We need a small FPV racing quadcopter for the catalogue, on 3-inch propellers. The buyers are school drone clubs and small hobby shops, who want something that flies out of the box with their own pack, radio and goggles. Plan on 2,000 a year. It has to pack into our 200 mm square storage tray, 70 mm deep, with propellers and antenna on and no battery. Keep it under 160 g without the battery. Pilots bring a four-cell 14.8 V pack of 650 mAh, about 75 g, and a 12 mm strap. They fly on 2.4 GHz control and 5.8 GHz analogue video.

On performance, I want 530 W of lasting power across the four rotors, 35,000 rpm at full throttle, and static thrust of at least five times the weight with the pack on. A race heat is two and a half minutes, and it must finish one on 80% of the pack. Pilots set the camera anywhere from level to 40 degrees up by hand. These things get crashed in sports halls and on grass: each arm should take a 100 N push up or down at its end, and the body 100 N on a top corner for upside-down landings. Changing a broken propeller should need one tool.

We're a model-aircraft maker with a small machine shop and an assembly bench. Sheet and bar have to come from our present stock list, and we can't lay up composites. If either of those hurts the design, tell me where.

The designer's answer:

**What the brief asks of each rotor**

With its pack the craft may weigh 235 g. I aim for 144 g bare, so 219 g or 2.15 N flying. Five times that is 10.7 N, or 2.7 N a rotor. The 530 W divides into 133 W a motor, which is 9 A at 14.8 V. Finishing a heat on 80% of the pack allows a mean of 0.65 × 0.8 × 60 / 2.5 = 12.5 A for the whole craft.

A gate strike is a different kind of load: 100 N at an arm's end is about 25 times the thrust that the arm carries in flight.

**How far apart the rotors stand**

The tray allows 200 mm and the propellers sweep 76.2 mm, so the rotors could stand up to 123 mm apart. A 120 mm square would lengthen each arm by 14 mm and raise the moment at its root by about 35%. A 92 mm square would be lighter, but its blades would hit the rear posts of the body: the post's axis would lie 36.6 mm from the rotor's, inside the 38.1 mm tip radius. At 100 mm the tips clear those posts by 2.0 mm and the swept square is 176 mm.

**One plate with four arms**

Bolted arms could be replaced singly, but they need joints, screws and overlap right where the moment peaks. I make the base and arms one 3 mm plate. The price is that a broken arm means a new base.

The arms are 8 mm wide, which keeps them narrow under the propellers. Their section modulus is 8 × 3² / 6 = 12 mm³, and the weakest section, where the root's fillet begins, lies 39 mm from the motor. Full thrust gives 3.9 × 39 / 12 = 13 MPa.

The stock list decides the material, and here it hurts. It has phenolic laminate but no carbon laminate. Phenolic insulates under the boards and lets radio through, but at about 110 MPa an arm pushed at its outer end, 49 mm from that section, would break near 27 N. Twill carbon-epoxy of 600 MPa, with its fibres along the arms, bears 600 × 12 / 49 = 147 N there from the same outline. It is also stiffer, about 55 GPa against 7, so full thrust bends an arm by 0.08 mm; in phenolic it would be 0.6 mm, which the flight controller would feel.

So the base is a bought part, routed and countersunk to our drawing by a supplier of carbon sheet. You neither stock that sheet nor lay it up, but you depend on an outside shop for the craft's largest plate. The top and camera plates stay in phenolic from your list. Carbon conducts and blocks radio, so the insulation under the boards and under the leads along the arms is to be tested, and so is the receiver's range.

**Motors that drive directly**

A geared inner-rotor motor would be slimmer, but adds gears in the path of every crash. I use a 1406 outrunner of 3,300 rpm/V, which turns 48,800 rpm free on 14.8 V. At 35,000 rpm its back voltage is 10.6 V, which leaves 4.2 V for losses. It gives 2.9 mN m per ampere: 0.026 N m at the lasting 9 A and 0.043 N m at 15 A. I estimate that the propeller needs 0.036 N m standing and 0.045 N m at 40 m/s, so at top speed the revs will sag a little.

The rotating bell drives the propeller, so the shaft carries lift and bending but almost no torque. At a roll of 16 rad/s the rotor's inertia, about 10⁻⁶ kg m², gives 10⁻⁶ × 3,665 × 16 = 0.059 N m, or 59 N mm. Two flanged 2 × 5 × 2.5 bearings with centres 8.7 mm apart take that as 7 N each. The air gap is only 0.2 mm, so the seats that centre ring and stator have 0.02 mm of play and tight tolerances.

**Propellers and their nuts**

Three-bladed polycarbonate propellers are moulded in two hands. The blades stay 1.3 mm thick almost to the tip so that the mould fills. Each sits on a 5 mm stud that is one piece with the bell, under a flanged M5 lock nut.

**Body, boards and battery**

The battery hangs under the base on two 2 mm silicone pads. Its 12 mm strap passes through two 13 mm slots. Carried on top, it would cover the transmitter's air and crowd the antenna. Body screws above it are countersunk.

The boards stack on a 20 mm square of M2 screws: speed controller below, flight controller on silicone grommets, video transmitter on top. The screws end 22 mm above the deck, so 25 mm aluminium standoffs leave 3 mm under the 1.5 mm top plate.

The speed controller has four 25 A bridges for motors that draw 15 A at most. All four can draw 60 A together, so the supply uses 14 AWG leads and an XT60 plug. A smaller XT30 would not carry that, though many small packs come with one; the catalogue must say so. Such packs won't fly out of the box: will you sell the craft for XT60 packs only, or should the shops refit the plugs?

**A camera that holds its angle**

The 19 mm camera turns on two M2 screws between routed side plates. A second screw each side, 4.5 mm from the pivot, runs in an arc slot whose ends stop it at 0 and 45 degrees. A 100 N hit on 219 g accelerates the 6 g camera with 2.7 N. At no more than 6 mm from the pivot that is 16 N mm, or 1.8 N of friction at each lock screw. The clamp that the ABS threads keep as they creep is still to be worked out.

**An antenna that survives**

The antenna leans 25 degrees aft, so it stands upright when the craft pitches forward. The tray's depth limits its stem; the cap's highest edge is 62 mm above the ground. A polyurethane holder grips the stem, slides over the rear standoffs and pegs into the top plate, so a knock does not go straight into the transmitter's socket. How far an upside-down landing bends the stem must be settled before release.

**How the pieces are made**

- Top and camera plates are routed here, and the carbon base at its supplier's, all with radii in every inside corner for the cutter.
- Standoffs, bells, motor bases, rings and shafts are turned. Bells and motor bases then go to the mill; shafts are hardened and ground.
- Propellers, camera case, antenna shells and holder are moulded, with draft. A few thousand a year of such shapes is too much to machine.
- The two control boards are etched and reflowed. The base, stators, magnets, bearings, transmitter, receiver and camera board are bought.

**Wires and order of assembly**

Three leads run along each arm under a cable tie. The front ties' long tails carry the receiver's aerials. A plug-in harness joins the two control boards.

Motors are built first, then screwed to the arms. Standoffs, stack screws and speed controller follow, and the leads are soldered while the deck is open. Then come the flight controller, antenna holder, transmitter with antenna, camera, and the top plate with the receiver taped beneath. Propellers go on last, after the motors' directions are checked. A new motor means moving the propeller across, four screws, three solder joints and a new cable tie, and on a front arm a new sleeve for the aerial.

**Check against the brief**

- Tray: met, 176 mm square and 62 mm high.
- Mass under 160 g: met, 144 g.
- 530 W lasting: to be tested for motor temperature; the rating gives 4 × 9 A × 14.8 V = 533 W drawn. The shafts get at most 4 × 0.026 N m × 3,665 rad/s = 381 W; if you mean 530 W there, it's missed and needs larger motors. Which is it?
- 35,000 rpm: to be tested; likely standing, slightly short at 40 m/s. To hold it there the propeller needs less pitch.
- Thrust of five times the weight: to be tested; I estimate 3.9 N a rotor, or 7.3 times.
- Two and a half minutes: to be tested; an estimated mean of 10 A gives 3.1 minutes.
- Camera to 40 degrees: range met, 0 to 45; by hand missed, as its four screws must first be slackened with a key. The two lock screws need thumb heads tall enough to clear the pivot screws 4.5 mm away, and the pivots need shoulder screws that leave the camera free to turn.
- 100 N at an arm's end: met by the sum above, about 147 N in carbon.
- Sheet and bar from the stock list: met for all that your shop cuts; the carbon base is bought in.
- 100 N on a top corner: missed. A standoff sees only 20 MPa, but each rear tip of the top plate sees 100 × 3.8 / (4.4 × 1.5² / 6) = 230 MPa, against phenolic's 110. The tips must be cut back or thickened. The rest of the plates is not proven, and is to be tested.
- One tool for a propeller: met, an 8 mm spanner, with the bell held by hand.
- Pilots' own radio and goggles: the 2.4 and 5.8 GHz bands fit, but the receiver's protocol is open. Which radios do the clubs use?

Other weak spots: the speed controller relies on the propellers' wash, and its temperature at full throttle on a bench is to be tested. A 100 N sideways blow on a propeller nut would bend the 2 mm shaft, so it must grow thicker, with its bearings. There is no switch or fuse; pulling the plug isolates the craft. It lies between the rear propellers, so the instructions must tell pilots to disarm the motors by radio before they reach for it.

design.py (build123d, millimetres) builds the pieces and their assembly, and ends with product, the parts list, where each made piece names the folder of its shop programs. Its other words: bodies: what moves as one, the first standing still; joins: how the copies of a body hold; joints: a tree, each at 0 in the pose drawn; holds_by: the pair that keeps a setting, or hand, or load; flexible: thin and springy; stops: copies that meet at the end of a range; cables: drawn only; order: each copy with the way it comes from, and how far; show: about six seconds of the product at work; in_place: wound, tied or threaded where it sits; yearly: how many are made in a year; spec: the ratings, loads, sizes and flows of such a product; drives: what moves each axis; tools: tool points with their payload; balances: it walks, flies, swims or balances; tolerances: datums, sizes and fits that matter, by piece. Part 1 of 2:

FILE: design.py
"""FPV racing quadcopter with 3-inch propellers. The nose points to -y."""
from math import cos, radians, sin, sqrt, tan

from build123d import *


UP = (Align.CENTER, Align.CENTER, Align.MIN)
DOWN = (Align.CENTER, Align.CENTER, Align.MAX)
SIDES = (1, -1)

# Screws
M2, M2_PITCH, M2_CLEAR, M2_CORE = 2, 0.4, 2.2, 1.6
CAP_HEAD_D, CAP_HEAD_H, KEY = 3.8, 2, 1.5  # ISO 4762 M2
BUTTON_D, BUTTON_H = 3.5, 1.3  # ISO 7380 M2
SINK_D = 4.5  # ISO 10642 M2: the stack's and the standoffs' screws lie flush, 2 mm clear of the battery on its pads
FRAME_SCREW_L, MOTOR_SCREW_L, TOP_SCREW_L, CAMERA_SCREW_L, STACK_SCREW_L = 6, 6, 5, 6, 25

# Base plate
ROTOR_PITCH = 100
ARM_L = ROTOR_PITCH / sqrt(2)
ARM_ANGLES = (-135, -45, 135, 45)  # front left, front right, rear left, rear right, facing the nose
BASE_T, ARM_W = 3, 8
PAD_R, PAD_W, PAD_NECK = 10, 17, 6.2
BODY_W, WAIST_W, NOSE_Y, NOSE_BOW = 30.6, 34, -33.8, 1
TAIL_Y = 38
NOSE_R, CROTCH_R, FLANK_R, PAD_CORNER_R = 4, 2.5, 10, 3
MOTOR_PCD, MOTOR_RELIEF_D = 12, 6.6  # four M2 on a 12 mm circle
STRAP_X, STRAP_SLOT_L, STRAP_SLOT_W = 13, 13, 2.2
CUSHION, CUSHION_Y = (15, 18, 2), 19  # the battery's pads, fore and aft of its strap
VENT_REACH, VENT_RIB, VENT_R = 8, 2.5, 1.1
BASE_Z = CAP_HEAD_H
DECK_Z = BASE_Z + BASE_T

# Standoffs and top plate
STANDOFF_D, STANDOFF_L = 3.5, 25
STANDOFF_THREAD, STANDOFF_DRILL = 4.5, 6
FRONT_POST, REAR_POST = (12.5, -28), (11.75, 33)
POSTS = [(s * x, y) for x, y in (FRONT_POST, REAR_POST) for s in SIDES]
TOP_T, TOP_CORNER_R = 1.5, 1.1
TOP_Z = DECK_Z + STANDOFF_L
TOP_HALF = [(0, -15), (8.2, -15), (8.2, -26.8), (9.7, -28.8), (9.7, -31.4), (14.3, -31.4), (15.8, -29.5), (15.8, -3.5), (12.4, 0.5),
            (12.4, 24), (14.7, 29), (14.7, 36), (14.2, 41.3), (11.6, 41.3), (10.2, 37.5), (0, 37.5)]
AERIAL_NOTCH_W, AERIAL_NOTCH_Y = 6, 35.8
WINDOW_Y, WINDOW_W, WINDOW_L = 8.2, 13.5, 8.6
TOP_SLOTS, TOP_SLOT_W = [(16.2, 12.5), (20.8, 10)], 2.2  # y, length
PEG_SLOT_AT, PEG_SLOT_L = (6.4, 32), 3.4
PEG_SLOTS = [(s * PEG_SLOT_AT[0], PEG_SLOT_AT[1]) for s in SIDES]

# Camera: its own z is the line of sight, its x the pivot
CAMERA_W, CAMERA_CORNER_R, CAMERA_WALL = 19, 1.6, 1.2
CAMERA_BACK, CAMERA_SHOULDER, CAMERA_NOSE, NOSE_D = -3, 2.4, 7.2, 11.6
PIVOT_Y, PIVOT_Z, TILT = -23.3, 19.6, 27
TILT_MOST, LOCK_R = 45, 4.5  # the lock screws pass below the sensor board's screw
PIVOT_BOSS_W, PIVOT_BOSS_L = 4, 4.6
LENS_THREAD, LENS_PITCH, LENS_SEAT = 8, 0.5, 3.6  # M8 x 0.5 board lens
LENS_D, LENS_FRONT, PUPIL_D, LOCK_RING_D, LOCK_RING_H = 11.6, 12, 3.6, 10.6, 1.2
SENSOR_W, SENSOR_T = 18.6, 1
SENSOR_SCREWS, SENSOR_PILOT, SENSOR_PILOT_L, SENSOR_BOSS_D = [(-6.9, 6.9), (6.9, -6.9)], 1.1, 3.6, 3.4
CAMERA_FLOW = [(3.6, 17.6, 3), (5.3, 13.8, 5), (CAMERA_NOSE, NOSE_D, 5.6)]  # height, width, corner radius
RIDGE_R, RIDGE_TOP, RIDGE_END_R = 2.6, 5.2, 1  # from the nose to each side, over the pivots
CAMERA_SOCKET, CAMERA_SOCKET_AT = (9.4, 4.2, 4.6), (3.7, 7.3)
CAMERA_PLUG, CAMERA_PLUG_X, CAMERA_PLUG_OUT, CAMERA_PITCH = (4.3, 4, 3.2), 5.7, 1, 1.25  # three ways, from below
CHEEK_T = 1.5
CHEEK_FRONT, CHEEK_REAR, CHEEK_WAIST = -26.6, -14.4, 2.2
TAB_Y, TAB_L, TAB_H, TAB_SLOT_W, TAB_SLOT_L, TAB_RELIEF_R = -20.5, 5, 1.4, 1.6, 6.1, 0.6  # a tab's corners stand in its slot's round ends
CHEEK_PINCH = 0.04  # at each shoulder: the camera plates are taller than the standoffs, so the top screws clamp them
CHEEK_X = (CAMERA_W + CHEEK_T) / 2
SHOULDERS = (DECK_Z - CHEEK_PINCH - PIVOT_Z, TOP_Z + CHEEK_PINCH - PIVOT_Z)
DRAFT = 1

# Motor 1406: heights above the arm
FOOT_D, FOOT_H, SCALLOP_R = 15.6, 3, 3.2
GLUE_GAP, SEAT_PLAY = 0.04, 0.02  # the second on the two bonded seats that centre the air gap
SEAT_D, STATOR_BORE, TUBE_TOP = 7.6, 6.5, 10
TUBE_D = STATOR_BORE - SEAT_PLAY
BEARING_SEAT_D = 4.99  # a light press on the bearings
STATOR_D, STATOR_H, STATOR_Z, TEETH = 14, 6, 4.6, 9
YOKE_D, TOOTH_W, SHOE_T, SLOT_GAP = 8.2, 1.3, 0.6, 0.9
COIL_OVER, COIL_IN, COIL_OUT = 1.1, 4.2, 6.1
BEARING_BORE, BEARING_D, BEARING_W, BEARING_FLANGE_D, BEARING_FLANGE_T, INNER_RING_D, BALL_D = 2, 5, 2.5, 6.2, 0.6, 3.1, 0.8  # MF52ZZ
RING_D, RING_Z, RING_H = 18, 4.6, 6.9
RING_BORE = 16
RING_SEAT_D, RING_SEAT_RELIEF = 17, 0.15  # the counterbore for the bell's spigot, which stays clear of its floor
MAGNETS, MAGNET_W, MAGNET_H, AIR_GAP = 12, 3.2, 5.8, 0.2  # north and south face inward by turns
POCKET_W, POCKET_H = MAGNET_W + 0.05, 0.5  # the teeth between these pockets of the bell space the magnets
PUTTY_ARC, PUTTY_T, PUTTY_H = 4, 0.7, 4  # between two magnets, where the balancing machine asks for it: G6.3, 0.01 g mm
RIM_Z = RING_Z + RING_H
SPIGOT_H, SPIGOT_BORE, BELL_ROOF_Z, BELL_ROOF_D = 1.3, 15.4, 12.2, 12.8
MOUTH_Z = RIM_Z - SPIGOT_H
MAGNET_TOP = MOUTH_Z + POCKET_H
RING_SEAT_L = SPIGOT_H + RING_SEAT_RELIEF
RIM_H, RIM_IN_D, HUB_D, HUB_Z, PROP_SEAT_Z = 0.8, 16, 9.2, 14.6, 15.5
SPOKES, SPOKE_W, VENT_IN_R, VENT_OUT_R, BELL_VENT_R = 4, 1.3, 4.7, 7.6, 1.1
STUD_D, STUD_PITCH, STUD_L, STUD_THREAD_L = 5, 0.8, 14, 8  # M5 propeller stud: its full thread runs right through the nut's nylon ring
STUD_LEAD, STUD_ROOT_R = 0.5, 0.4
SHAFT_HEAD_D, SHAFT_PRESS, SHAFT_PLAY, SHAFT_TOP, SHAFT_END = 3, 0.01, 0.01, 15.8, -2.3  # pressed with retaining compound into the solid hub, and just into the foot of the stud
COLLAR_D, BORE_LEAD = 4, 0.2  # the press stops on the shaft's collar, which sets the bell 0.5 over the coils
REAM_TOP, DRILL_TOP = 16.3, 17
WASHER_D, WASHER_T, END_PLAY = 3.2, 0.2, 0.15  # the shim is chosen to leave this play
CLIP_GROOVE_D, CLIP_D, CLIP_T, CLIP_GROOVE_W = 1.5, 4, 0.4, 0.45  # DIN 6799
SHOULDER_Z = TUBE_TOP + BEARING_FLANGE_T
WASHER_Z = -BEARING_FLANGE_T - WASHER_T
GROOVE_Z = WASHER_Z - END_PLAY - CLIP_T
BREAK = 0.3
BELL_ANGLES = (17, 10, 75, 50)

# Propeller of 3 inches, three blades: heights above its seat. The outer third has 5.2 inches of pitch on the line of zero lift, the root less
PROP_HUB_D, PROP_HUB_H, BLADES = 10.7, 7.5, 3
PROP_BORE, PROP_LEAD, PROP_LAND = STUD_D, 0.5, 2  # a short land at the seat is a push fit on the stud's plain shank, and centres it
GATE_R, GATE_ANGLE = 5.6, 6  # outside the bell's seat, so that its vestige hangs free
LUG_W, LUG_H, LUG_SLOPE = 1.4, 2.7, 50  # one under each blade's root, for balance; it ends inside the blade, and one of them takes the gate
PROP_SEAT_R = (PROP_BORE + PROP_HUB_D) / 4
TRAILING_EDGE = 0.3
BLADE_T = 1.3  # kept out to the tip and nearly back to the trailing edge, so that polycarbonate fills the blade
SWELL = [(0, 0), (0.04, 0.38), (0.1, 0.7), (0.2, 0.87), (0.4, 0.96), (0.65, 1), (0.88, 0.83), (0.97, 0.47)]  # share of the chord from the trailing edge, share of the thickness
BLADE = [  # radius; trailing edge ahead, high; chord, its angle; thickness; camber
    (3, -1.4, 1.2, 5.6, 46, 2.8, 0.6),  # the root swells into the hub, and stands in the line of the blade's centrifugal pull
    (5, -1.9, 1.0, 7.0, 45, 2.5, 0.6),
    (7.5, -2.4, 0.7, 9.7, 44, 2.0, 0.6),
    (13, -3.3, 0.4, 12.4, 42, 1.4, 0.7),
    (19, -3.0, 0.8, 12.3, 37.5, BLADE_T, 0.7),
    (25, -2.4, 1.4, 11.1, 33, BLADE_T, 0.6),
    (30, -1.6, 1.9, 9.5, 29.5, BLADE_T, 0.5),
    (33.5, -0.9, 2.2, 8.3, 27, BLADE_T, 0.4),
    (35.5, -0.4, 2.2, 7.1, 25.5, BLADE_T, 0.3),
    (37, -0.2, 1.8, 5.0, 24.5, BLADE_T, 0.2),
    (38.1, -0.3, 1.0, 1.4, 24, BLADE_T, 0.0)]
PROP_HANDS = (-1, 1, 1, -1)  # 1 turns anticlockwise, seen from above
PROP_ANGLES = (95.5, 67, 7.5, 26)
NUT_AF, NUT_FLANGE_D, NUT_FLANGE_H, NUT_HEX_H, NUT_H, NUT_CROWN_D = 8, 11.8, 0.9, 4.6, 6.5, 7.6
NYLON_D, NYLON_TOP = 6, 6  # the ring, under the crown's rolled rim

# Board stack, M2 on a 20 mm square
STACK_PITCH, STACK_Y = 20, 5
STACK_HOLES = [(x * STACK_PITCH / 2, y * STACK_PITCH / 2) for x in SIDES for y in SIDES]
POST_AF, POST_H = 3, 4  # locks its screw to the base; its corners stay on the speed controller's bare laminate, and the battery's strap passes beside it
SPACER_D, SPACER_H, SHORT_SPACER_H = 4, 3, 2  # the first is threaded, and clamps the speed controller on the posts
GROMMET_D, GROMMET_H, GROMMET_HOLE, GROMMET_BORE = 4.4, 2, 3, 2.1  # as fitted; the lock nuts set its squeeze
BOARD_R = 1.5
ESC_W, ESC_L, ESC_T = 30, 35, 1.6
EAR_X, EAR_W, EAR_L, BATTERY_PAD_Y, BATTERY_HOLE = 8, 6, 4.6, 19.2, 2.9
BATTERY_PADS = [(s * EAR_X, BATTERY_PAD_Y) for s in SIDES]
PHASE_X, PHASE_YS = 13.4, (1.95, 5.85, 14.7)
FC_W, FC_T = 28, 1.2
FC_PAD_EDGE, FC_PAD_PITCH = 12.6, 1.7
CAMERA_PADS = [((k - 1) * FC_PAD_PITCH + 3, -FC_PAD_EDGE) for k in range(3)]
RECEIVER_PADS = [(-FC_PAD_EDGE, (k - 3.5) * FC_PAD_PITCH) for k in range(4)]
VIDEO_PADS = [(-FC_PAD_EDGE, (k + 0.5) * FC_PAD_PITCH) for k in range(4)]
RELIEF = (6, 2.2, 1.4)
VTX_W, VTX_T, VTX_CAN, VTX_CAN_Y = 27, 1, (13, 12, 2), 1.5  # a nut driver of 6 passes all its parts
MMCX_W, MMCX_H, MMCX_L, MMCX_BORE, MMCX_DEPTH = 5, 3.6, 5.5, 2.4, 2.5
RECEIVER, RECEIVER_Y, TAPE_T = (15, 11, 3), -5.5, 1  # under the top plate, in the air from the camera's notch and ahead of the transmitter's hot can
WAYS, WAY_PITCH, SOCKET, PLUG, PLUG_IN, SOCKET_BACK = 6, 1, (8, 4.25, 2.95), (6.8, 5, 1.9), 3, 0.8  # JST SH
USB, USB_MOUTH = (7.5, 5, 2.5), (6.9, 1.85)  # micro USB B
ESC_Z = DECK_Z + POST_H
FC_Z = ESC_Z + ESC_T + SPACER_H + GROMMET_H
VTX_Z = FC_Z + FC_T + GROMMET_H + SHORT_SPACER_H
TAPE_Z = TOP_Z - TAPE_T
FEED_Z = VTX_Z + VTX_T + MMCX_H / 2
CAPACITOR_D, CAPACITOR_L, CAPACITOR_Y, CAPACITOR_PITCH = 8, 12, 28.4, 3.5
XT60, XT60_Y, XT60_PITCH, XT60_PIN_D = (15.6, 15.6, 8.1), 49.5, 7.2, 3.5

# Video antenna
STEM_D, STEM_LEAN, STEM_BEND_R, STEM_BEND_Y, STEM_RISE = 3.6, 25, 7, 27.8, 23.2
FERRULE_D, FERRULE_L = 5.8, 3.6
DOME_D, DOME_H, DISH_H, DOME_R = 16.4, 8.8, 3, 2
DOME_WALL, DOME_LIP_T, DOME_LIP_H, DOME_PLAY, STEM_HOLE = 1.4, 1, 1.2, 0.1, 3.8
ELEMENT_D, ELEMENT_H, ELEMENT_Z, ELEMENT_T, FEED_D = 10.6, 7, 2.6, 0.5, 1.6
STEM_TURN = radians(90 - STEM_LEAN)
STEM_KNEE = Vector(0, STEM_BEND_Y + STEM_BEND_R * sin(STEM_TURN), FEED_Z + STEM_BEND_R * (1 - cos(STEM_TURN)))
STEM_WAY = Vector(0, cos(STEM_TURN), sin(STEM_TURN))
HEAD = Plane(STEM_KNEE + STEM_WAY * STEM_RISE, x_dir=(1, 0, 0), z_dir=STEM_WAY)

# Antenna holder
HOLDER_Y, HOLDER_W, HOLDER_CREST_W, HOLDER_T, HOLDER_H, HOLDER_DRAFT = PEG_SLOT_AT[1], 23, 17.2, 4.6, 24.8, 2.5
SLEEVE_D, SLEEVE_H, GRIP = 5.8, 13, 0.2  # the sleeves end below the propellers
CRADLE_W, CRADLE_L, CRADLE_R, CRADLE_FLOOR = 9.8, 8, 2.5, 10  # holds the rising stem from both sides and from behind, so that it can neither swivel nor unplug
PEG_H, PEG_PLAY, PEG_DRAFT = 1.4, 0.1, 5  # two pegs lock the crest in the top plate's slots

# Leads and ties
PHASE_D, BATTERY_D, SIGNAL_D, COAX_D = 1.7, 3.5, 0.7, 0.9
BATTERY_X, BATTERY_Z = 7, ESC_Z + ESC_T + BATTERY_D / 2
TIE_AT, TIE_W, TIE_T, TIE_HEAD = 33.2, 2.5, 1, (4.7, 3.6, 5)
TAIL_L, SHRINK_FROM, SHRINK_WALL = 37, 11.5, 0.25
TAIL_Z = BASE_T + PHASE_D
PINCH = 0.04  # of plugs and shrunk sleeves


def corner_at(sketch, *spots):
    """The sketch's corners that lie nearest the spots."""
    return [sketch.vertices().sort_by_distance((x, y, 0))[0] for x, y in spots]


def both_sides(half):
    return half + [(-x, y) for x, y in reversed(half) if x]


def tab_slots():
    with BuildSketch(mode=Mode.PRIVATE) as slots:
        with Locations(*[(s * CHEEK_X, TAB_Y) for s in SIDES]):
            SlotOverall(TAB_SLOT_L, TAB_SLOT_W, rotation=90)
    return slots.sketch


MOTOR_PLACES = [Rot(0, 0, a) * Pos(ARM_L, 0, 0) for a in ARM_ANGLES]
MOTOR_HOLES = [(MOTOR_PCD / 2 * cos(radians(a)), MOTOR_PCD / 2 * sin(radians(a))) for a in (45, 135, 225, 315)]
MOTOR_SCREWS = [tuple((place * Pos(x, y)).position)[:2] for place in MOTOR_PLACES for x, y in MOTOR_HOLES]
STACK_SCREWS = [(x, y + STACK_Y) for x, y in STACK_HOLES]
SUNK_SCREWS = [*POSTS[:2], *STACK_SCREWS, *POSTS[2:]]


def make_base_plate():
    """Bought, routed to this outline."""
    taper_end = ARM_L - PAD_NECK - (PAD_W - ARM_W) / 2
    pad_end = ARM_L + sqrt(PAD_R**2 - PAD_W**2 / 4)
    with BuildSketch() as arm:
        with BuildLine():
            Polyline((pad_end, PAD_W / 2), (ARM_L - PAD_NECK, PAD_W / 2), (taper_end, ARM_W / 2), (0, ARM_W / 2),
                     (0, -ARM_W / 2), (taper_end, -ARM_W / 2), (ARM_L - PAD_NECK, -PAD_W / 2), (pad_end, -PAD_W / 2))
            ThreePointArc((pad_end, -PAD_W / 2), (ARM_L + PAD_R, 0), (pad_end, PAD_W / 2))
        make_face()
        fillet(arm.vertices().filter_by(lambda v: v.X > 1), PAD_CORNER_R)
    with BuildSketch() as vent:
        tip = VENT_RIB / sqrt(2)
        Polygon((tip, 0), (VENT_REACH, tip - VENT_REACH), (VENT_REACH, VENT_REACH - tip), align=None)
        fillet(vent.vertices(), VENT_R)
    with BuildPart() as plate:
        with BuildSketch() as outline:
            x, y = BODY_W / 2, NOSE_Y + NOSE_BOW
            with BuildLine():
                Polyline((x, y), (x, TAIL_Y), (-x, TAIL_Y), (-x, y))
                ThreePointArc((-x, y), (0, NOSE_Y), (x, y))
            make_face()
            fillet(outline.vertices(), NOSE_R)
            Rectangle(WAIST_W, WAIST_W)
            with PolarLocations(0, 4, 45):
                add(arm.sketch)
            edge = ARM_W / sqrt(2)
            fillet(corner_at(outline, *[(a * x, b * (x + edge)) for a in SIDES for b in SIDES]), CROTCH_R)
            fillet(corner_at(outline, *[(a * WAIST_W / 2, b * (WAIST_W / 2 - edge)) for a in SIDES for b in SIDES]), FLANK_R)
            with Locations((0, STACK_Y)):
                with PolarLocations(0, 4):
                    add(vent.sketch, mode=Mode.SUBTRACT)
                with GridLocations(2 * STRAP_X, 0, 2, 1):
                    SlotOverall(STRAP_SLOT_L, STRAP_SLOT_W, rotation=90, mode=Mode.SUBTRACT)
            add(tab_slots(), mode=Mode.SUBTRACT)
        extrude(amount=BASE_T)
        with Locations(*MOTOR_PLACES):
            Hole(MOTOR_RELIEF_D / 2)
        with Locations(*MOTOR_SCREWS):
            Hole(M2_CLEAR / 2)
        with Locations(*[Plane((x, y, 0), z_dir=(0, 0, -1)) for x, y in SUNK_SCREWS]):
            CounterSinkHole(M2_CLEAR / 2, SINK_D / 2, counter_sink_angle=90)
    return plate.part


def make_top_plate():
    with BuildPart() as plate:
        with BuildSketch() as outline:
            Polygon(*both_sides(TOP_HALF[1:-1]), align=None)
            fillet(outline.vertices(), TOP_CORNER_R)
            with Locations((0, AERIAL_NOTCH_Y + AERIAL_NOTCH_W / 2)):
                SlotCenterToCenter(AERIAL_NOTCH_W, AERIAL_NOTCH_W, rotation=90, mode=Mode.SUBTRACT)
            fillet(corner_at(outline, *[(s * AERIAL_NOTCH_W / 2, TOP_HALF[-1][1]) for s in SIDES]), TOP_CORNER_R / 2)
            with Locations((0, WINDOW_Y)):
                RectangleRounded(WINDOW_W, WINDOW_L, 2 * TOP_CORNER_R, mode=Mode.SUBTRACT)
            for y, length in TOP_SLOTS:
                with Locations((0, y)):
                    SlotOverall(length, TOP_SLOT_W, mode=Mode.SUBTRACT)
            with Locations(*PEG_SLOTS):
                SlotOverall(PEG_SLOT_L, TOP_SLOT_W, mode=Mode.SUBTRACT)
            add(tab_slots(), mode=Mode.SUBTRACT)
        extrude(amount=TOP_T)
        with Locations(*POSTS):
            Hole(M2_CLEAR / 2)
    return plate.part


def make_camera_plate():
    """Flat, with the pivot at the origin, x toward the tail and y up."""
    front, rear, tab = CHEEK_FRONT - PIVOT_Y, CHEEK_REAR - PIVOT_Y, TAB_Y - PIVOT_Y
    low, high = SHOULDERS
    with BuildPart() as plate:
        with BuildSketch() as outline:
            with Locations(((front + rear) / 2, (low + high) / 2)):
                Rectangle(rear - front, high - low)
            with Locations((tab, (low + high) / 2)):
                Rectangle(TAB_L, high - low + 2 * TAB_H)
            with Locations(*[(tab + s * (TAB_L / 2 + TAB_RELIEF_R), y) for s in SIDES for y in (low, high)]):
                Circle(TAB_RELIEF_R, mode=Mode.SUBTRACT)  # lets the shoulders seat
            with Locations((rear + STANDOFF_L / 2 - CHEEK_WAIST, (low + high) / 2 - CHEEK_WAIST)):
                Circle(STANDOFF_L / 2, mode=Mode.SUBTRACT)
            arc = Edge.make_circle(LOCK_R, start_angle=90 - TILT_MOST, end_angle=90)
            SlotArc(arc, M2_CLEAR, mode=Mode.SUBTRACT)  # the lock screw's way
        extrude(amount=CHEEK_T)
        Hole(M2_CLEAR / 2)
    return plate.part


def make_standoff():
    with BuildPart() as post:
        Cylinder(STANDOFF_D / 2, STANDOFF_L, align=UP)
        chamfer(post.edges().filter_by(GeomType.CIRCLE), BREAK / 2)
        for end in (Plane.XY.offset(STANDOFF_L), Plane.YX):
            with Locations(end):
                Hole(M2 / 2, STANDOFF_THREAD)
                Hole(M2_CORE / 2, STANDOFF_DRILL)
    return post.part


def turned(profile):
    """A solid about z from its half section (radius, height)."""
    with BuildPart(mode=Mode.PRIVATE) as piece:
        with BuildSketch(Plane.XZ) as section:
            Polygon(*profile, align=None)
        revolve(section.sketch, Axis.Z)
    return piece.part


MOTOR_BASE_PROFILE = [((BEARING_SEAT_D + BREAK) / 2, 0), (FOOT_D / 2 - BREAK, 0), (FOOT_D / 2, BREAK), (FOOT_D / 2, FOOT_H - BREAK), (FOOT_D / 2 - BREAK, FOOT_H),
                      (SEAT_D / 2, FOOT_H), (SEAT_D / 2, STATOR_Z), (TUBE_D / 2, STATOR_Z), (TUBE_D / 2, TUBE_TOP - BREAK / 2), (TUBE_D / 2 - BREAK / 2, TUBE_TOP),
                      ((BEARING_SEAT_D + BREAK) / 2, TUBE_TOP), (BEARING_SEAT_D / 2, TUBE_TOP - BREAK / 2), (BEARING_SEAT_D / 2, BREAK / 2)]


def make_motor_base():
    with BuildPart() as base:
        add(turned(MOTOR_BASE_PROFILE))
        with PolarLocations(FOOT_D / 2, 4):  # air and the leads pass here
            Cylinder(SCALLOP_R, FOOT_H, align=UP, mode=Mode.SUBTRACT)
        with Locations(*MOTOR_HOLES):
            Cylinder(M2 / 2, FOOT_H, align=UP, mode=Mode.SUBTRACT)
    return base.part


SPIGOT_D = RING_SEAT_D - SEAT_PLAY
STUD_TOP = PROP_SEAT_Z + STUD_L
BELL_OUTSIDE = [(STUD_D / 2 - STUD_LEAD, STUD_TOP), (STUD_D / 2, STUD_TOP - STUD_LEAD), (STUD_D / 2, PROP_SEAT_Z), (HUB_D / 2, PROP_SEAT_Z), (HUB_D / 2, HUB_Z),
                (RIM_IN_D / 2, RIM_Z + RIM_H), (RING_D / 2 - BREAK, RIM_Z + RIM_H), (RING_D / 2, RIM_Z + RIM_H - BREAK), (RING_D / 2, RIM_Z),
                (SPIGOT_D / 2, RIM_Z), (SPIGOT_D / 2, MOUTH_Z + BREAK), (SPIGOT_D / 2 - BREAK, MOUTH_Z)]
BELL_INSIDE = [(SPIGOT_BORE / 2, MOUTH_Z), (SPIGOT_BORE / 2, RIM_Z - BREAK / 2), (BELL_ROOF_D / 2, BELL_ROOF_Z), (SHAFT_HEAD_D / 2 + BORE_LEAD, BELL_ROOF_Z),
               (SHAFT_HEAD_D / 2, BELL_ROOF_Z + BORE_LEAD), (SHAFT_HEAD_D / 2, REAM_TOP), (SHAFT_HEAD_D / 2 - 0.1, REAM_TOP), (SHAFT_HEAD_D / 2 - 0.1, DRILL_TOP), (0, DRILL_TOP)]


def bell_windows():
    with BuildSketch(mode=Mode.PRIVATE) as windows:
        Circle(VENT_OUT_R)
        Circle(VENT_IN_R, mode=Mode.SUBTRACT)
        with PolarLocations(RING_D / 4, SPOKES):
            Rectangle(RING_D / 2, SPOKE_W, mode=Mode.SUBTRACT)
        fillet(windows.vertices(), BELL_VENT_R)
    return windows.sketch


def make_bell():
    with BuildPart() as bell:
        add(turned([(0, STUD_TOP), *BELL_OUTSIDE, *BELL_INSIDE]))
        root = bell.edges().filter_by(GeomType.CIRCLE).filter_by_position(Axis.Z, PROP_SEAT_Z - 0.1, PROP_SEAT_Z + 0.1).sort_by(SortBy.RADIUS)[0]
        fillet(root, STUD_ROOT_R)
        extrude(bell_windows(), amount=PROP_SEAT_Z, mode=Mode.SUBTRACT)
        with BuildSketch(Plane.XY.offset(MOUTH_Z)):
            with PolarLocations(SPIGOT_BORE / 2, MAGNETS):
                Rectangle(2 * (SPIGOT_D - SPIGOT_BORE), POCKET_W)
        extrude(amount=POCKET_H, mode=Mode.SUBTRACT)
    return bell.part


def make_rotor_ring():
    with BuildPart() as ring:
        with BuildSketch(Plane.XY.offset(RING_Z)):
            Circle(RING_D / 2)
        extrude(amount=RING_H)
        with Locations((0, 0, RIM_Z)):
            CounterBoreHole(RING_BORE / 2, RING_SEAT_D / 2, RING_SEAT_L)
    return ring.part


JOURNAL_R, SHAFT_HEAD_R = (BEARING_BORE - SHAFT_PLAY) / 2, (SHAFT_HEAD_D + SHAFT_PRESS) / 2
COLLAR_Z = SHOULDER_Z + (COLLAR_D - SHAFT_HEAD_D) / 2  # a cone under the collar, so that it bears on the inner ring alone


def make_shaft():
    with BuildPart() as shaft:
        add(turned([(0, SHAFT_END), (JOURNAL_R - BREAK, SHAFT_END), (JOURNAL_R, SHAFT_END + BREAK), (JOURNAL_R, SHOULDER_Z), (SHAFT_HEAD_D / 2, SHOULDER_Z),
                    (COLLAR_D / 2, COLLAR_Z), (COLLAR_D / 2, BELL_ROOF_Z), (SHAFT_HEAD_R, BELL_ROOF_Z),
                    (SHAFT_HEAD_R, SHAFT_TOP - BREAK), (SHAFT_HEAD_R - BREAK, SHAFT_TOP), (0, SHAFT_TOP)]))
        with BuildSketch(Plane.XY.offset(GROOVE_Z)):
            Circle(SHAFT_HEAD_R)
            Circle(CLIP_GROOVE_D / 2, mode=Mode.SUBTRACT)
        extrude(amount=CLIP_GROOVE_W, mode=Mode.SUBTRACT)
    return shaft.part


def camber_point(row, s, hand=1):
    """On a blade section's mean line; s runs from 0 at the trailing edge to 1 at the leading edge."""
    radius, trail_y, trail_z, chord, angle, _, camber = row
    return Vector(radius, hand * (trail_y + s * chord * cos(radians(angle))), trail_z + s * chord * sin(radians(angle)) + 4 * camber * s * (1 - s))


def aerofoil(row, hand):
    """One curve from the trailing edge over the back, round the nose and along the face. The nose is foremost on the mean line, where the mould parts."""
    angle, thickness = row[4:6]
    half = lambda s, share: (share * thickness + (1 - share) * TRAILING_EDGE * (1 - s)) / 2 / cos(radians(angle))
    stations = [*[(s, share, 1) for s, share in SWELL], (1, 0, 0), *[(s, share, -1) for s, share in reversed(SWELL)]]
    points = [camber_point(row, s, hand) + Vector(0, 0, side * half(s, share)) for s, share, side in stations]
    skin = Edge.make_spline(points, parameters=[1 - side * sqrt(1 - s) for s, _, side in stations])
    return Face(Wire([skin, Edge.make_line(points[-1], points[0])]))


def propeller_bore():
    bore, land_top = PROP_BORE / 2, PROP_LEAD + PROP_LAND
    return turned([(0, 0), (bore + PROP_LEAD, 0), (bore, PROP_LEAD), (bore, land_top), (bore + (PROP_HUB_H - land_top) * tan(radians(DRAFT)), PROP_HUB_H), (0, PROP_HUB_H)])


def gate_spot(hand):
    return Vector(GATE_R, 0, 0).rotate(Axis.Z, hand * GATE_ANGLE)


def gate_lug(hand):
    with BuildPart(mode=Mode.PRIVATE) as lug:
        with BuildSketch() as foot:
            with Locations(gate_spot(hand) - Vector(LUG_W / 2, 0)):
                SlotCenterToCenter(LUG_W, LUG_W)
        extrude(foot.sketch, amount=PROP_HUB_H, taper=-DRAFT)
        split(bisect_by=Plane(gate_spot(hand) + Vector(0, 0, LUG_H), z_dir=Vector(0, 0, 1).rotate(Axis.X, hand * LUG_SLOPE)), keep=Keep.BOTTOM)
    return lug.part


def propeller_blade(hand):
    with BuildPart(mode=Mode.PRIVATE) as blade:
        loft([aerofoil(row, hand) for row in BLADE])
    return blade.part


def propeller(hand):
    with BuildPart() as prop:
        Cone(PROP_HUB_D / 2, PROP_HUB_D / 2 - PROP_HUB_H * tan(radians(DRAFT)), PROP_HUB_H, align=UP, rotation=(0, 0, -50 * hand))
        with PolarLocations(0, BLADES):
            add(propeller_blade(hand))
            add(gate_lug(hand))
        add(propeller_bore(), mode=Mode.SUBTRACT)
    return prop.part


def make_propeller_cw():
    return propeller(-1)


def make_propeller_ccw():
    return propeller(1)


def lofted(rows):
    """Through rounded squares: (height, width, corner radius)."""
    with BuildPart(mode=Mode.PRIVATE) as piece:
        for z, wide, corner in rows:
            with BuildSketch(Plane.XY.offset(z)):
                RectangleRounded(wide, wide, corner)
        loft()
    return piece.part


def camera_shell():
    """The case's outside: a drafted square that flows into the round nose."""
    shoulder = (CAMERA_SHOULDER, CAMERA_W - 2 * (CAMERA_SHOULDER - CAMERA_BACK) * tan(radians(DRAFT / 2)), CAMERA_CORNER_R)
    with BuildPart(mode=Mode.PRIVATE) as ridge:
        with Locations((0, 0, RIDGE_TOP - RIDGE_R)):
            Cylinder(RIDGE_R, CAMERA_W - 2 * BREAK, rotation=(0, 90, 0))
        fillet(ridge.edges().filter_by(GeomType.CIRCLE), RIDGE_END_R)
    with BuildPart(mode=Mode.PRIVATE) as shell:
        add(lofted([(CAMERA_BACK, CAMERA_W, CAMERA_CORNER_R), shoulder]))
        add(lofted([shoulder, *CAMERA_FLOW]))
        add(ridge.part)
    return shell.part


def camera_hollow():
    """The room behind the nose, between the bosses for the screws."""
    reach, wide = CAMERA_NOSE - CAMERA_BACK, CAMERA_W - 2 * CAMERA_WALL
    eaves = (CAMERA_SHOULDER - CAMERA_WALL / 2, wide - 0.2, 1)
    with BuildPart(mode=Mode.PRIVATE) as room:
        add(lofted([(CAMERA_BACK, wide, 1), eaves]))
        add(lofted([eaves, (LENS_SEAT, wide - 4, 3)]))
        with BuildSketch(Plane.XY.offset(CAMERA_BACK)) as bosses:
            with Locations(*[(s * (CAMERA_W - PIVOT_BOSS_L) / 2, LOCK_R / 2) for s in SIDES]):
                RectangleRounded(PIVOT_BOSS_L, PIVOT_BOSS_W + LOCK_R, 0.8)
            with Locations(*SENSOR_SCREWS):
                RectangleRounded(SENSOR_BOSS_D + 0.6, SENSOR_BOSS_D + 0.6, 1.2)
        extrude(bosses.sketch, amount=reach, taper=-DRAFT, mode=Mode.SUBTRACT)
    return room.part


def camera_cores(lens_bore):
    """The hollow with the lens bore and the pilot holes for the board's screws."""
    with BuildPart(mode=Mode.PRIVATE) as cores:
        add(camera_hollow())
        Cylinder(lens_bore / 2, CAMERA_NOSE, align=UP)
        with Locations(*[(x, y, CAMERA_BACK) for x, y in SENSOR_SCREWS]):
            Cylinder(SENSOR_PILOT / 2, SENSOR_PILOT_L, align=UP)
    return cores.part


def camera_blank(lens_bore):
    with BuildPart(mode=Mode.PRIVATE) as case:
        add(camera_shell())
        add(camera_cores(lens_bore), mode=Mode.SUBTRACT)
    return case.part


def make_camera_case():
    with BuildPart() as case:
        add(camera_blank(LENS_THREAD))
        for side in SIDES:
            with Locations(*[Plane((side * CAMERA_W / 2, y, 0), z_dir=(side, 0, 0)) for y in (0, LOCK_R)]):
                Hole(M2 / 2, PIVOT_BOSS_L + 0.5)
    return case.part


DOME_LEAN = tan(radians(DRAFT))
DOME_IN_R = DOME_D / 2 - DOME_WALL


def make_antenna_dish():
    """The lower half of the radome, on the ferrule; its lip centres the cap."""
    lip_r, top = DOME_IN_R - DOME_PLAY, DISH_H + DOME_LIP_H
    with BuildPart() as dish:
        with BuildSketch(Plane.XZ) as section:
            Polygon((STEM_HOLE / 2, 0), (DOME_D / 2 - DISH_H * DOME_LEAN, 0), (DOME_D / 2, DISH_H), (lip_r, DISH_H), (lip_r - DOME_LIP_H * DOME_LEAN, top),
                    (lip_r - DOME_LIP_T, top), (lip_r - DOME_LIP_T - top * DOME_LEAN, DOME_WALL), (STEM_HOLE / 2, DOME_WALL), align=None)
            fillet(corner_at(section, (DOME_D / 2, 0)), DOME_R)
            fillet(corner_at(section, (lip_r - DOME_LIP_T, DOME_WALL)), DOME_R - DOME_WALL)
        revolve(axis=Axis.Z)
    return dish.part


def make_antenna_cap():
    with BuildPart() as cap:
        with BuildSketch(Plane.XZ) as section:
            Polygon((DOME_IN_R, 0), (DOME_D / 2, 0), (DOME_D / 2 - DOME_H * DOME_LEAN, DOME_H), (0, DOME_H), (0, DOME_H - DOME_WALL),
                    (DOME_IN_R - (DOME_H - DOME_WALL) * DOME_LEAN, DOME_H - DOME_WALL), align=None)
            fillet(corner_at(section, (DOME_D / 2, DOME_H)), DOME_R)
            fillet(corner_at(section, (DOME_IN_R - 1, DOME_H - DOME_WALL)), DOME_R - DOME_WALL)
        revolve(axis=Axis.Z)
    return cap.part


def holder_body():
    lean = HOLDER_H * tan(radians(HOLDER_DRAFT))
    with BuildPart(mode=Mode.PRIVATE) as body:
        for z, wide, thick in ((0, HOLDER_W, HOLDER_T), (HOLDER_H, HOLDER_CREST_W, HOLDER_T - 2 * lean)):
            with BuildSketch(Plane((0, HOLDER_Y, z))):
                Rectangle(wide, thick)
        loft()
        for z, less in ((0, 0), (HOLDER_H, lean)):
            with BuildSketch(Plane((0, HOLDER_Y, z))) as cradle:
                Rectangle(CRADLE_W - 2 * less, CRADLE_L - less, align=(Align.CENTER, Align.MIN))
                fillet(cradle.vertices().group_by(Axis.Y)[-1], CRADLE_R)
        loft()
        with Locations(*POSTS[2:]):
            Cone(SLEEVE_D / 2, SLEEVE_D / 2 - SLEEVE_H * tan(radians(DRAFT)), SLEEVE_H, align=UP, rotation=(0, 0, 90))
    return body.part


def holder_arches():
    """Open to the deck: they grip the capacitor and the two battery leads."""
    with BuildPart(mode=Mode.PRIVATE) as arches:
        with BuildSketch(Plane.XZ.offset(-HOLDER_Y)) as shapes:
            for x, z, d in [(0, CAPACITOR_D / 2 - GRIP / 2, CAPACITOR_D - GRIP), *[(s * BATTERY_X, BATTERY_Z - DECK_Z, BATTERY_D - GRIP) for s in SIDES]]:
                with Locations((x, z)):
                    Circle(d / 2)
                Polygon((x - d / 2, z), (x - d / 2 - z * DOME_LEAN, 0), (x + d / 2 + z * DOME_LEAN, 0), (x + d / 2, z), align=None)
        extrude(shapes.sketch, amount=CRADLE_L + 1, both=True)
    return arches.part


def make_antenna_holder():
    jaw = (STEM_D - GRIP) / 2
    heel = STEM_KNEE + Vector(0, STEM_WAY.Z, -STEM_WAY.Y) * (STEM_D / 2) - Vector(0, 0, DECK_Z)  # the back of the stem, where it runs straight
    with BuildPart(mode=Mode.PRIVATE) as channel:
        with BuildSketch(Plane.YZ) as side:
            front, flare = HOLDER_Y - HOLDER_T, (heel.Z - CRADLE_FLOOR) * DOME_LEAN
            Polygon((front, CRADLE_FLOOR), (heel.Y - flare, CRADLE_FLOOR), (heel.Y, heel.Z), (heel.Y + (HOLDER_H - heel.Z) * tan(radians(STEM_LEAN)), HOLDER_H),
                    (front, HOLDER_H), align=None)
        extrude(side.sketch, amount=STEM_D, both=True)
        with BuildSketch(Plane.XZ.offset(-HOLDER_Y)) as across:
            floor = jaw - (HOLDER_H - CRADLE_FLOOR) * DOME_LEAN
            Polygon((-floor, CRADLE_FLOOR), (floor, CRADLE_FLOOR), (jaw, HOLDER_H), (-jaw, HOLDER_H), align=None)
        extrude(across.sketch, amount=CRADLE_L, both=True, mode=Mode.INTERSECT)
    with BuildPart() as holder:
        add(holder_body())
        add([holder_arches(), channel.part], mode=Mode.SUBTRACT)
        with Locations(*POSTS[2:]):
            Cylinder((STANDOFF_D - GRIP) / 2, SLEEVE_H, align=UP, mode=Mode.SUBTRACT)
        with BuildSketch(Plane.XY.offset(HOLDER_H)):
            with Locations(*PEG_SLOTS):
                SlotOverall(PEG_SLOT_L - PEG_PLAY, TOP_SLOT_W - PEG_PLAY)
        extrude(amount=PEG_H, taper=PEG_DRAFT)
    return holder.part


def make_speed_controller():
    with BuildPart() as board:
        with BuildSketch() as outline:
            Rectangle(ESC_W, ESC_L)
            with Locations(*[(s * EAR_X, ESC_L / 2) for s in SIDES]):  # the battery lead's pads
                Rectangle(EAR_W, 2 * EAR_L)
            fillet(outline.vertices(), BOARD_R)
        extrude(amount=ESC_T)
        with Locations(*STACK_HOLES):
            Hole(M2_CLEAR / 2)
        with Locations(*BATTERY_PADS):
            Hole(BATTERY_HOLE / 2)
    return board.part


def make_flight_controller():
    with BuildPart() as board:
        with BuildSketch():
            RectangleRounded(FC_W, FC_W, BOARD_R)
        extrude(amount=FC_T)
        with Locations(*STACK_HOLES):
            Hole(GROMMET_HOLE / 2)
    return board.part


# Bought parts

def tube(outside, bore, height, z=0):
    with BuildPart() as sleeve:
        with BuildSketch(Plane.XY.offset(z)):
            Circle(outside / 2)
            Circle(bore / 2, mode=Mode.SUBTRACT)
        extrude(amount=height)
    return sleeve.part


def make_motor_screw():
    with BuildPart() as screw:
        Cylinder(CAP_HEAD_D / 2, CAP_HEAD_H, align=UP)
        Cylinder(M2 / 2, MOTOR_SCREW_L, align=DOWN)
        chamfer([screw.faces().sort_by(Axis.Z)[k].edge() for k in (0, -1)], 0.2)
        with BuildSketch(Plane.XY.offset(CAP_HEAD_H)):
            RegularPolygon(KEY / 2, 6, major_radius=False)
        extrude(amount=-1.1, mode=Mode.SUBTRACT)
    return screw.part


def sunk_screw(length):
    with BuildPart() as screw:
        add(turned([(0, 0), (SINK_D / 2, 0), (M2 / 2, (M2 - SINK_D) / 2), (M2 / 2, 0.2 - length), (M2 / 2 - 0.2, -length), (0, -length)]))
        with BuildSketch():
            RegularPolygon(0.65, 6, major_radius=False)
        extrude(amount=-0.8, mode=Mode.SUBTRACT)
    return screw.part


def make_frame_screw():
    return sunk_screw(FRAME_SCREW_L)


def make_stack_screw():
    return sunk_screw(STACK_SCREW_L)


def button_screw(length):
    with BuildPart() as screw:
        with BuildSketch(Plane.XZ):
            with BuildLine():
                Polyline((0.9, BUTTON_H), (0, BUTTON_H), (0, -length), (M2 / 2 - 0.2, -length), (M2 / 2, 0.2 - length), (M2 / 2, 0), (BUTTON_D / 2, 0), (BUTTON_D / 2, 0.25))
                RadiusArc((BUTTON_D / 2, 0.25), (0.9, BUTTON_H), -2)
            make_face()
        revolve(axis=Axis.Z)
        with BuildSketch(Plane.XY.offset(BUTTON_H)):
            RegularPolygon(0.65, 6, major_radius=False)
        extrude(amount=-0.8, mode=Mode.SUBTRACT)
    return screw.part


def make_top_screw():
    return button_screw(TOP_SCREW_L)


def make_camera_screw():
    return button_screw(CAMERA_SCREW_L)


def make_sensor_screw():
    with BuildPart() as screw:
        add(turned([(0, -4), (0.15, -4), (0.7, -2.9), (0.7, 0), (1.35, 0), (1.35, 0.65), (0.95, 1.15), (0, 1.15)]))
        with Locations((0, 0, 1.15)):
            for angle in (0, 90):
                Box(1.4, 0.3, 1.2, rotation=(0, 0, angle), mode=Mode.SUBTRACT)
    return screw.part


def make_stack_nut():
    with BuildPart() as nut:
        with BuildSketch():
            RegularPolygon(2, 6, major_radius=False)
        extrude(amount=1.6)
        with Locations((0, 0, 1.6)):
            Cone(1.9, 1.6, 0.6, align=UP)  # round the nylon ring
        Hole(M2 / 2)
    return nut.part


def hexagon_spacer(flats, height):
    with BuildPart() as post:
        with BuildSketch():
            RegularPolygon(flats / 2, 6, major_radius=False)
        extrude(amount=height)
        Hole(M2 / 2)
    return post.part


def make_stack_post():
    return hexagon_spacer(POST_AF, POST_H)


def make_battery_pad():
    with BuildPart() as pad:
        with BuildSketch():
            RectangleRounded(CUSHION[0], CUSHION[1], 2)
        extrude(amount=-CUSHION[2])
    return pad.part


def make_propeller_nut():
    with BuildPart() as nut:
        with BuildSketch():
            RegularPolygon(NUT_AF / 2, 6, major_radius=False)
        extrude(amount=NUT_HEX_H)
        add(turned([(0, 0), (NUT_AF, 0), (NUT_AF, NUT_HEX_H - 2.4), (NUT_CROWN_D / 2, NUT_HEX_H), (0, NUT_HEX_H)]), mode=Mode.INTERSECT)
        add(turned([(0, 0), (NUT_FLANGE_D / 2, 0), (NUT_FLANGE_D / 2, NUT_FLANGE_H), (NUT_CROWN_D / 2, 2 * NUT_FLANGE_H), (NUT_CROWN_D / 2, NUT_H), (0, NUT_H)]))
        fillet(nut.faces().sort_by(Axis.Z)[-1].edges(), 0.7)
        with Locations((0, 0, NUT_H)):
            CounterBoreHole(STUD_D / 2, NYLON_D / 2, NUT_H - NYLON_TOP)
    return nut.part


def make_stator():
    with BuildPart() as core:
        with BuildSketch(Plane.XY.offset(STATOR_Z)):
            Circle(STATOR_D / 2)
            Circle(STATOR_D / 2 - SHOE_T, mode=Mode.SUBTRACT)
            with PolarLocations(STATOR_D / 2, TEETH, 180 / TEETH):
                Rectangle(4 * SHOE_T, SLOT_GAP, mode=Mode.SUBTRACT)
            with PolarLocations((STATOR_D - SHOE_T) / 4, TEETH):
                Rectangle((STATOR_D - SHOE_T) / 2, TOOTH_W)
            Circle(YOKE_D / 2)
            Circle(STATOR_BORE / 2, mode=Mode.SUBTRACT)
        extrude(amount=STATOR_H)
    return core.part


def make_winding():
    """Nine coils, and the ring of jumpers under them from which the three leads leave."""
    middle = STATOR_Z + STATOR_H / 2
    with BuildPart() as coil:
        for radius in (COIL_IN, COIL_OUT):
            wide = 2 * radius * tan(radians(180 / TEETH)) - 0.3
            with BuildSketch(Plane((radius, 0, middle), x_dir=(0, 1, 0), z_dir=(1, 0, 0))):
                RectangleRounded(wide, STATOR_H + 2 * COIL_OVER, 1.2)
        loft()
        with Locations((0, 0, middle)):
            Box(STATOR_D, TOOTH_W, STATOR_H, mode=Mode.SUBTRACT)
    with BuildPart() as winding:
        with PolarLocations(0, TEETH):
            add(coil.part)
        add(tube(2 * COIL_OUT - 1, 2 * COIL_OUT - 2.4, 0.5, STATOR_Z - COIL_OVER + 0.2))
    return winding.part


def make_magnet():
    """An arc with parallel flanks; its upper end stands in a pocket of the bell."""
    with BuildPart() as magnet:
        with BuildSketch(Plane.XY.offset(MAGNET_TOP)):
            Circle((RING_BORE - GLUE_GAP) / 2)
            Circle(STATOR_D / 2 + AIR_GAP, mode=Mode.SUBTRACT)
            Rectangle(RING_D, MAGNET_W, align=(Align.MIN, Align.CENTER), mode=Mode.INTERSECT)
        extrude(amount=-MAGNET_H)
    return magnet.part


def make_balancing_putty():
    with BuildPart() as dab:
        with BuildSketch(Plane.XZ):
            with Locations((RING_BORE / 2, MAGNET_TOP - MAGNET_H)):
                Rectangle(PUTTY_T, PUTTY_H, align=(Align.MAX, Align.MIN))
        revolve(axis=Axis.Z, revolution_arc=PUTTY_ARC)
    return dab.part


BALL_CIRCLE_R, BALL_Z = (BEARING_BORE + BEARING_D) / 4, BEARING_FLANGE_T - BEARING_W / 2


def make_bearing_outer():
    """With its shields and the row of balls. The flange's inner face lies on z = 0."""
    low, top = BEARING_FLANGE_T - BEARING_W, BEARING_FLANGE_T
    bore, race = INNER_RING_D / 2 + 0.05, BEARING_D / 2 - 0.4
    with BuildPart() as ring:
        add(turned([(bore, low + 0.15), (race, low + 0.15), (race, low), (BEARING_D / 2, low), (BEARING_D / 2, 0), (BEARING_FLANGE_D / 2, 0),
                    (BEARING_FLANGE_D / 2, top), (race, top), (race, top - 0.15), (bore, top - 0.15)]))
        with Locations((0, 0, BALL_Z)):
            Torus(BALL_CIRCLE_R, BALL_D / 2)
    return ring.part


def make_bearing_inner():
    with BuildPart() as ring:
        add(tube(INNER_RING_D, BEARING_BORE, BEARING_W, BEARING_FLANGE_T - BEARING_W))
        with Locations((0, 0, BALL_Z)):
            Torus(BALL_CIRCLE_R, BALL_D / 2, mode=Mode.SUBTRACT)
    return ring.part


def make_shaft_washer():
    return tube(WASHER_D, BEARING_BORE + 0.05, WASHER_T)


def make_shaft_clip():
    with BuildPart() as clip:
        with BuildSketch():
            Circle(CLIP_D / 2)
            Circle(CLIP_GROOVE_D / 2, mode=Mode.SUBTRACT)
            Polygon((0, -0.64), (0.5, -0.64), (2, -1.1), (2, 1.1), (0.5, 0.64), (0, 0.64), align=None, mode=Mode.SUBTRACT)
        extrude(amount=CLIP_T)
    return clip.part


def make_spacer():
    return hexagon_spacer(SPACER_D, SPACER_H)


def make_short_spacer():
    return tube(SPACER_D, M2_CLEAR, SHORT_SPACER_H)


def make_grommet():
    bore, waist, rim = GROMMET_BORE / 2, GROMMET_HOLE / 2, GROMMET_D / 2
    return turned([(bore, -GROMMET_H), (rim - 0.4, -GROMMET_H), (rim, -GROMMET_H / 2), (rim, 0), (waist, 0), (waist, FC_T), (rim, FC_T),
                   (rim, FC_T + GROMMET_H / 2), (rim - 0.4, FC_T + GROMMET_H), (bore, FC_T + GROMMET_H)])


def make_lens():
    back = CAMERA_NOSE + LOCK_RING_H + 0.4
    rim, floor = LENS_D / 2, LENS_FRONT - 1
    with BuildPart() as lens:
        with BuildSketch(Plane.XZ):
            with BuildLine():
                Polyline((0, floor + 0.4), (0, 1), (LENS_THREAD / 2, 1), (LENS_THREAD / 2, back), (rim, back), (rim, LENS_FRONT - BREAK), (rim - BREAK, LENS_FRONT),
                         (rim - 1.2, LENS_FRONT), (rim - 1.3, LENS_FRONT - 0.4), (PUPIL_D / 2 + 0.2, LENS_FRONT - 0.5), (PUPIL_D / 2, floor))
                TangentArc((0, floor + 0.4), (PUPIL_D / 2, floor), tangent=(1, 0))  # the front glass
            make_face()
        revolve(axis=Axis.Z)
    return lens.part


def make_lock_ring():
    with BuildPart() as ring:
        add(tube(LOCK_RING_D, LENS_THREAD, LOCK_RING_H, CAMERA_NOSE))
        with Locations((0, 0, CAMERA_NOSE)), PolarLocations(LOCK_RING_D / 2, 24):
            Cylinder(0.3, LOCK_RING_H, align=UP, mode=Mode.SUBTRACT)
    return ring.part


SENSOR_BACK = CAMERA_BACK - SENSOR_T

CAMERA_LEAD = Vector(CAMERA_PLUG_X, CAMERA_SOCKET_AT[1] - CAMERA_SOCKET[1] / 2 - CAMERA_PLUG_OUT, SENSOR_BACK - CAMERA_SOCKET[2] / 2)


def make_sensor_board():
    with BuildPart() as board:
        with BuildSketch(Plane.XY.offset(SENSOR_BACK)):
            RectangleRounded(SENSOR_W, SENSOR_W, CAMERA_CORNER_R)
            with Locations(*SENSOR_SCREWS):
                Circle(0.8, mode=Mode.SUBTRACT)
        extrude(amount=SENSOR_T)
        with Locations((0, 0, CAMERA_BACK)):
            Box(7.5, 6.5, 1, align=UP)  # image sensor
        with Locations((-2.5, -2.5, SENSOR_BACK)):
            Box(7, 7, 0.9, align=DOWN)  # signal processor
        with Locations((-3.2, 6.5, SENSOR_BACK)):
            Box(3, 3, 1.5, align=DOWN)  # converter coil
    return board.part


def make_camera_socket():
    wide, high, deep = CAMERA_SOCKET
    with BuildPart() as socket:
        with Locations((*CAMERA_SOCKET_AT, SENSOR_BACK)):
            Box(wide, high, deep, align=DOWN)
            with Locations((-0.6, 0, -deep)):
                Box(0.3, high, 1, mode=Mode.SUBTRACT)  # between the menu and the video socket
        with Locations(CAMERA_LEAD):
            Box(CAMERA_PLUG[0] - PINCH, *CAMERA_PLUG[1:], align=(Align.CENTER, Align.MIN, Align.CENTER), mode=Mode.SUBTRACT)
    return socket.part


def make_camera_plug():
    with BuildPart() as plug:
        with Locations(CAMERA_LEAD):
            Box(*CAMERA_PLUG, align=(Align.CENTER, Align.MIN, Align.CENTER))
    return plug.part


def make_strain_relief():
    """A bead of silicone that holds the camera's wires to the board's edge, over their joints."""
    with BuildPart() as bead:
        Box(*RELIEF, align=UP)
        fillet(bead.faces().sort_by(Axis.Z)[-1].edges(), 0.5)
        with GridLocations(FC_PAD_PITCH, 0, len(CAMERA_PADS), 1):
            Box(SIGNAL_D, RELIEF[1], SIGNAL_D, align=UP, mode=Mode.SUBTRACT)
    return bead.part


def make_transmitter():
    with BuildPart() as unit:
        with BuildSketch():
            RectangleRounded(VTX_W, VTX_W, BOARD_R)
            with Locations(*STACK_HOLES):
                Circle(M2_CLEAR / 2, mode=Mode.SUBTRACT)
        extrude(amount=VTX_T)
        with Locations((0, VTX_CAN_Y, VTX_T)):
            Box(*VTX_CAN, align=UP)  # the radio's screening can
        with Locations((-4.8, 10, VTX_T), (4.8, 10, VTX_T)):
            Box(3, 3, 1, align=UP)  # amplifier, converter
        with Locations((11, 0, VTX_T)):
            Box(2.5, 3, 1.2, align=UP)  # channel button
    return unit.part


def make_antenna_socket():
    with BuildPart() as socket:
        with Locations((0, VTX_W / 2 - MMCX_L / 2, VTX_T)):
            Box(MMCX_W, MMCX_L, MMCX_H, align=UP)
        with Locations(Plane((0, VTX_W / 2, VTX_T + MMCX_H / 2), z_dir=(0, 1, 0))):
            Hole(MMCX_BORE / 2, MMCX_DEPTH)
    return socket.part


def make_receiver():
    with BuildPart() as unit:
        Box(*RECEIVER, align=UP)
        fillet(unit.edges().filter_by(Axis.X), 0.8)
    return unit.part


def make_receiver_tape():
    with BuildPart() as tape:
        Box(RECEIVER[0] - 1, RECEIVER[1] - 2, TAPE_T, align=UP)
    return tape.part


def make_harness_socket():
    """Its mouth lies on y = 0 and faces +y."""
    with BuildPart() as socket:
        Box(*SOCKET, align=(Align.CENTER, Align.MAX, Align.MIN))
        with Locations((0, 0, SOCKET[2] / 2)):
            Box(PLUG[0] - PINCH, PLUG_IN, PLUG[2], align=(Align.CENTER, Align.MAX, Align.CENTER), mode=Mode.SUBTRACT)
    return socket.part


def make_harness_plug():
    with BuildPart() as plug:
        with Locations((0, -PLUG_IN, SOCKET[2] / 2)):
            Box(*PLUG, align=(Align.CENTER, Align.MIN, Align.CENTER))
        with Locations((0, PLUG[1] - PLUG_IN, SOCKET[2] / 2)):
            Box(SOCKET[0], 0.8, PLUG[2], align=(Align.CENTER, Align.MAX, Align.CENTER))  # finger grip
    return plug.part


def make_usb_socket():
    """Its mouth lies on y = 0 and faces +y."""
    with BuildPart() as socket:
        Box(*USB, align=(Align.CENTER, Align.MAX, Align.MIN))
        chamfer(socket.edges().filter_by(Axis.Y).group_by(Axis.Z)[0], 0.6)
        with BuildSketch(Plane.XZ) as mouth:
            with Locations((0, USB[2] / 2)):
                Rectangle(*USB_MOUTH)
                chamfer(mouth.vertices().group_by(Axis.Y)[0], 0.5)
                Rectangle(5, 0.6, mode=Mode.SUBTRACT)
        extrude(amount=3.5, mode=Mode.SUBTRACT)
    return socket.part


def make_capacitor():
    with BuildPart() as can:
        Cylinder(CAPACITOR_D / 2, CAPACITOR_L, align=UP)
        fillet(can.edges().filter_by(GeomType.CIRCLE), 0.4)
    return can.part


def make_battery_plug():
    """XT60; the solder cups face -y."""
    wide, long, high = XT60
    with BuildPart() as plug:
        Box(*XT60, align=(Align.CENTER, Align.MIN, Align.MIN))
        chamfer(plug.edges().filter_by(Axis.Y).group_by(Axis.X)[0], 2.4)  # the key
        with BuildSketch(Plane.XZ.offset(-long)) as shroud:
            with Locations((0, high / 2)):
                Rectangle(wide - 1.6, high - 1.6)
                chamfer(shroud.vertices().group_by(Axis.X)[0], 2)
                with GridLocations(XT60_PITCH, 0, 2, 1):
                    Circle(XT60_PIN_D / 2, mode=Mode.SUBTRACT)
        extrude(amount=8, mode=Mode.SUBTRACT)
    return plug.part


def make_antenna_stem():
    """MMCX plug, sleeved semi-rigid coax, ferrule and bared feed."""
    mouth = STACK_Y + VTX_W / 2
    with BuildPart() as stem:
        with BuildLine():
            Line((0, mouth, FEED_Z), (0, STEM_BEND_Y, FEED_Z))
            TangentArc((0, STEM_BEND_Y, FEED_Z), STEM_KNEE, tangent=(0, 1, 0))
            Line(STEM_KNEE, HEAD.origin + STEM_WAY * ELEMENT_Z)
        with BuildSketch(Plane((0, mouth, FEED_Z), z_dir=(0, 1, 0))):
            Circle(STEM_D / 2)
        sweep()
        with Locations(Plane((0, mouth, FEED_Z), z_dir=(0, -1, 0))):
            Cylinder(MMCX_BORE / 2, MMCX_DEPTH, align=UP)
        with Locations(HEAD):
            Cylinder(FERRULE_D / 2, FERRULE_L, align=DOWN)
            Cylinder(FEED_D / 2, ELEMENT_Z + ELEMENT_H, align=UP)
    return stem.part


def make_antenna_element():
    """A drum of flexible circuit with four slanted dipoles, on a feed disc."""
    with BuildPart() as element:
        add(tube(ELEMENT_D, ELEMENT_D - 2 * ELEMENT_T, ELEMENT_H, ELEMENT_Z))
        add(tube(ELEMENT_D, FEED_D + GLUE_GAP, 2 * ELEMENT_T, ELEMENT_Z))
    return element.part


def cable_tie(tail):
    """Closed round an arm (along x, its underside on z = 0) and three leads; the head lies at +y."""
    half, leads = ARM_W / 2, 1.5 * PHASE_D
    with BuildPart() as tie:
        with BuildSketch(Plane.YZ) as loop:
            inside = [(-half, 0), (half, 0), (half, TAIL_Z), (-leads, TAIL_Z), (-half, BASE_T)]
            Polygon(*inside, align=None)
            offset(amount=TIE_T)
            Polygon(*inside, align=None, mode=Mode.SUBTRACT)
        extrude(loop.sketch, amount=TIE_W / 2, both=True)
        with BuildPart() as head:
            with Locations((0, half + 0.2 + TIE_HEAD[1] / 2, TAIL_Z)):
                Box(*TIE_HEAD)
            fillet(head.edges(), 0.6)
        if tail:
            with Locations((0, half, TAIL_Z)):
                Box(TIE_W, tail, TIE_T, align=(Align.CENTER, Align.MIN, Align.MIN))
    return tie.part


def make_cable_tie():
    return cable_tie(0)


def make_aerial_tie():
    return cable_tie(TAIL_L - ARM_W / 2)


def make_aerial_sleeve():
    """Shrunk over a tie's tail and the aerial on it."""
    with BuildPart() as sleeve:
        with BuildSketch(Plane.XZ.offset(-SHRINK_FROM)):
            ridge, half = TAIL_Z + TIE_T + COAX_D, (TIE_W - PINCH) / 2
            inside = [(-half, TAIL_Z), (half, TAIL_Z), (half, TAIL_Z + TIE_T), (COAX_D / 2, ridge), (-COAX_D / 2, ridge), (-half, TAIL_Z + TIE_T)]
            Polygon(*inside, align=None)
            offset(amount=SHRINK_WALL)
            Polygon(*inside, align=None, mode=Mode.SUBTRACT)
        extrude(amount=SHRINK_FROM - TAIL_L + 1.5)
    return sleeve.part


# Places
MOTORS = [Pos(0, 0, DECK_Z) * place for place in MOTOR_PLACES]
AXES = [Pos(place.position) for place in MOTORS]
BELLS = [axis * Rot(0, 0, a) for axis, a in zip(AXES, BELL_ANGLES)]
PROPS = [axis * Pos(0, 0, PROP_SEAT_Z) * Rot(0, 0, a) for axis, a in zip(AXES, PROP_ANGLES)]
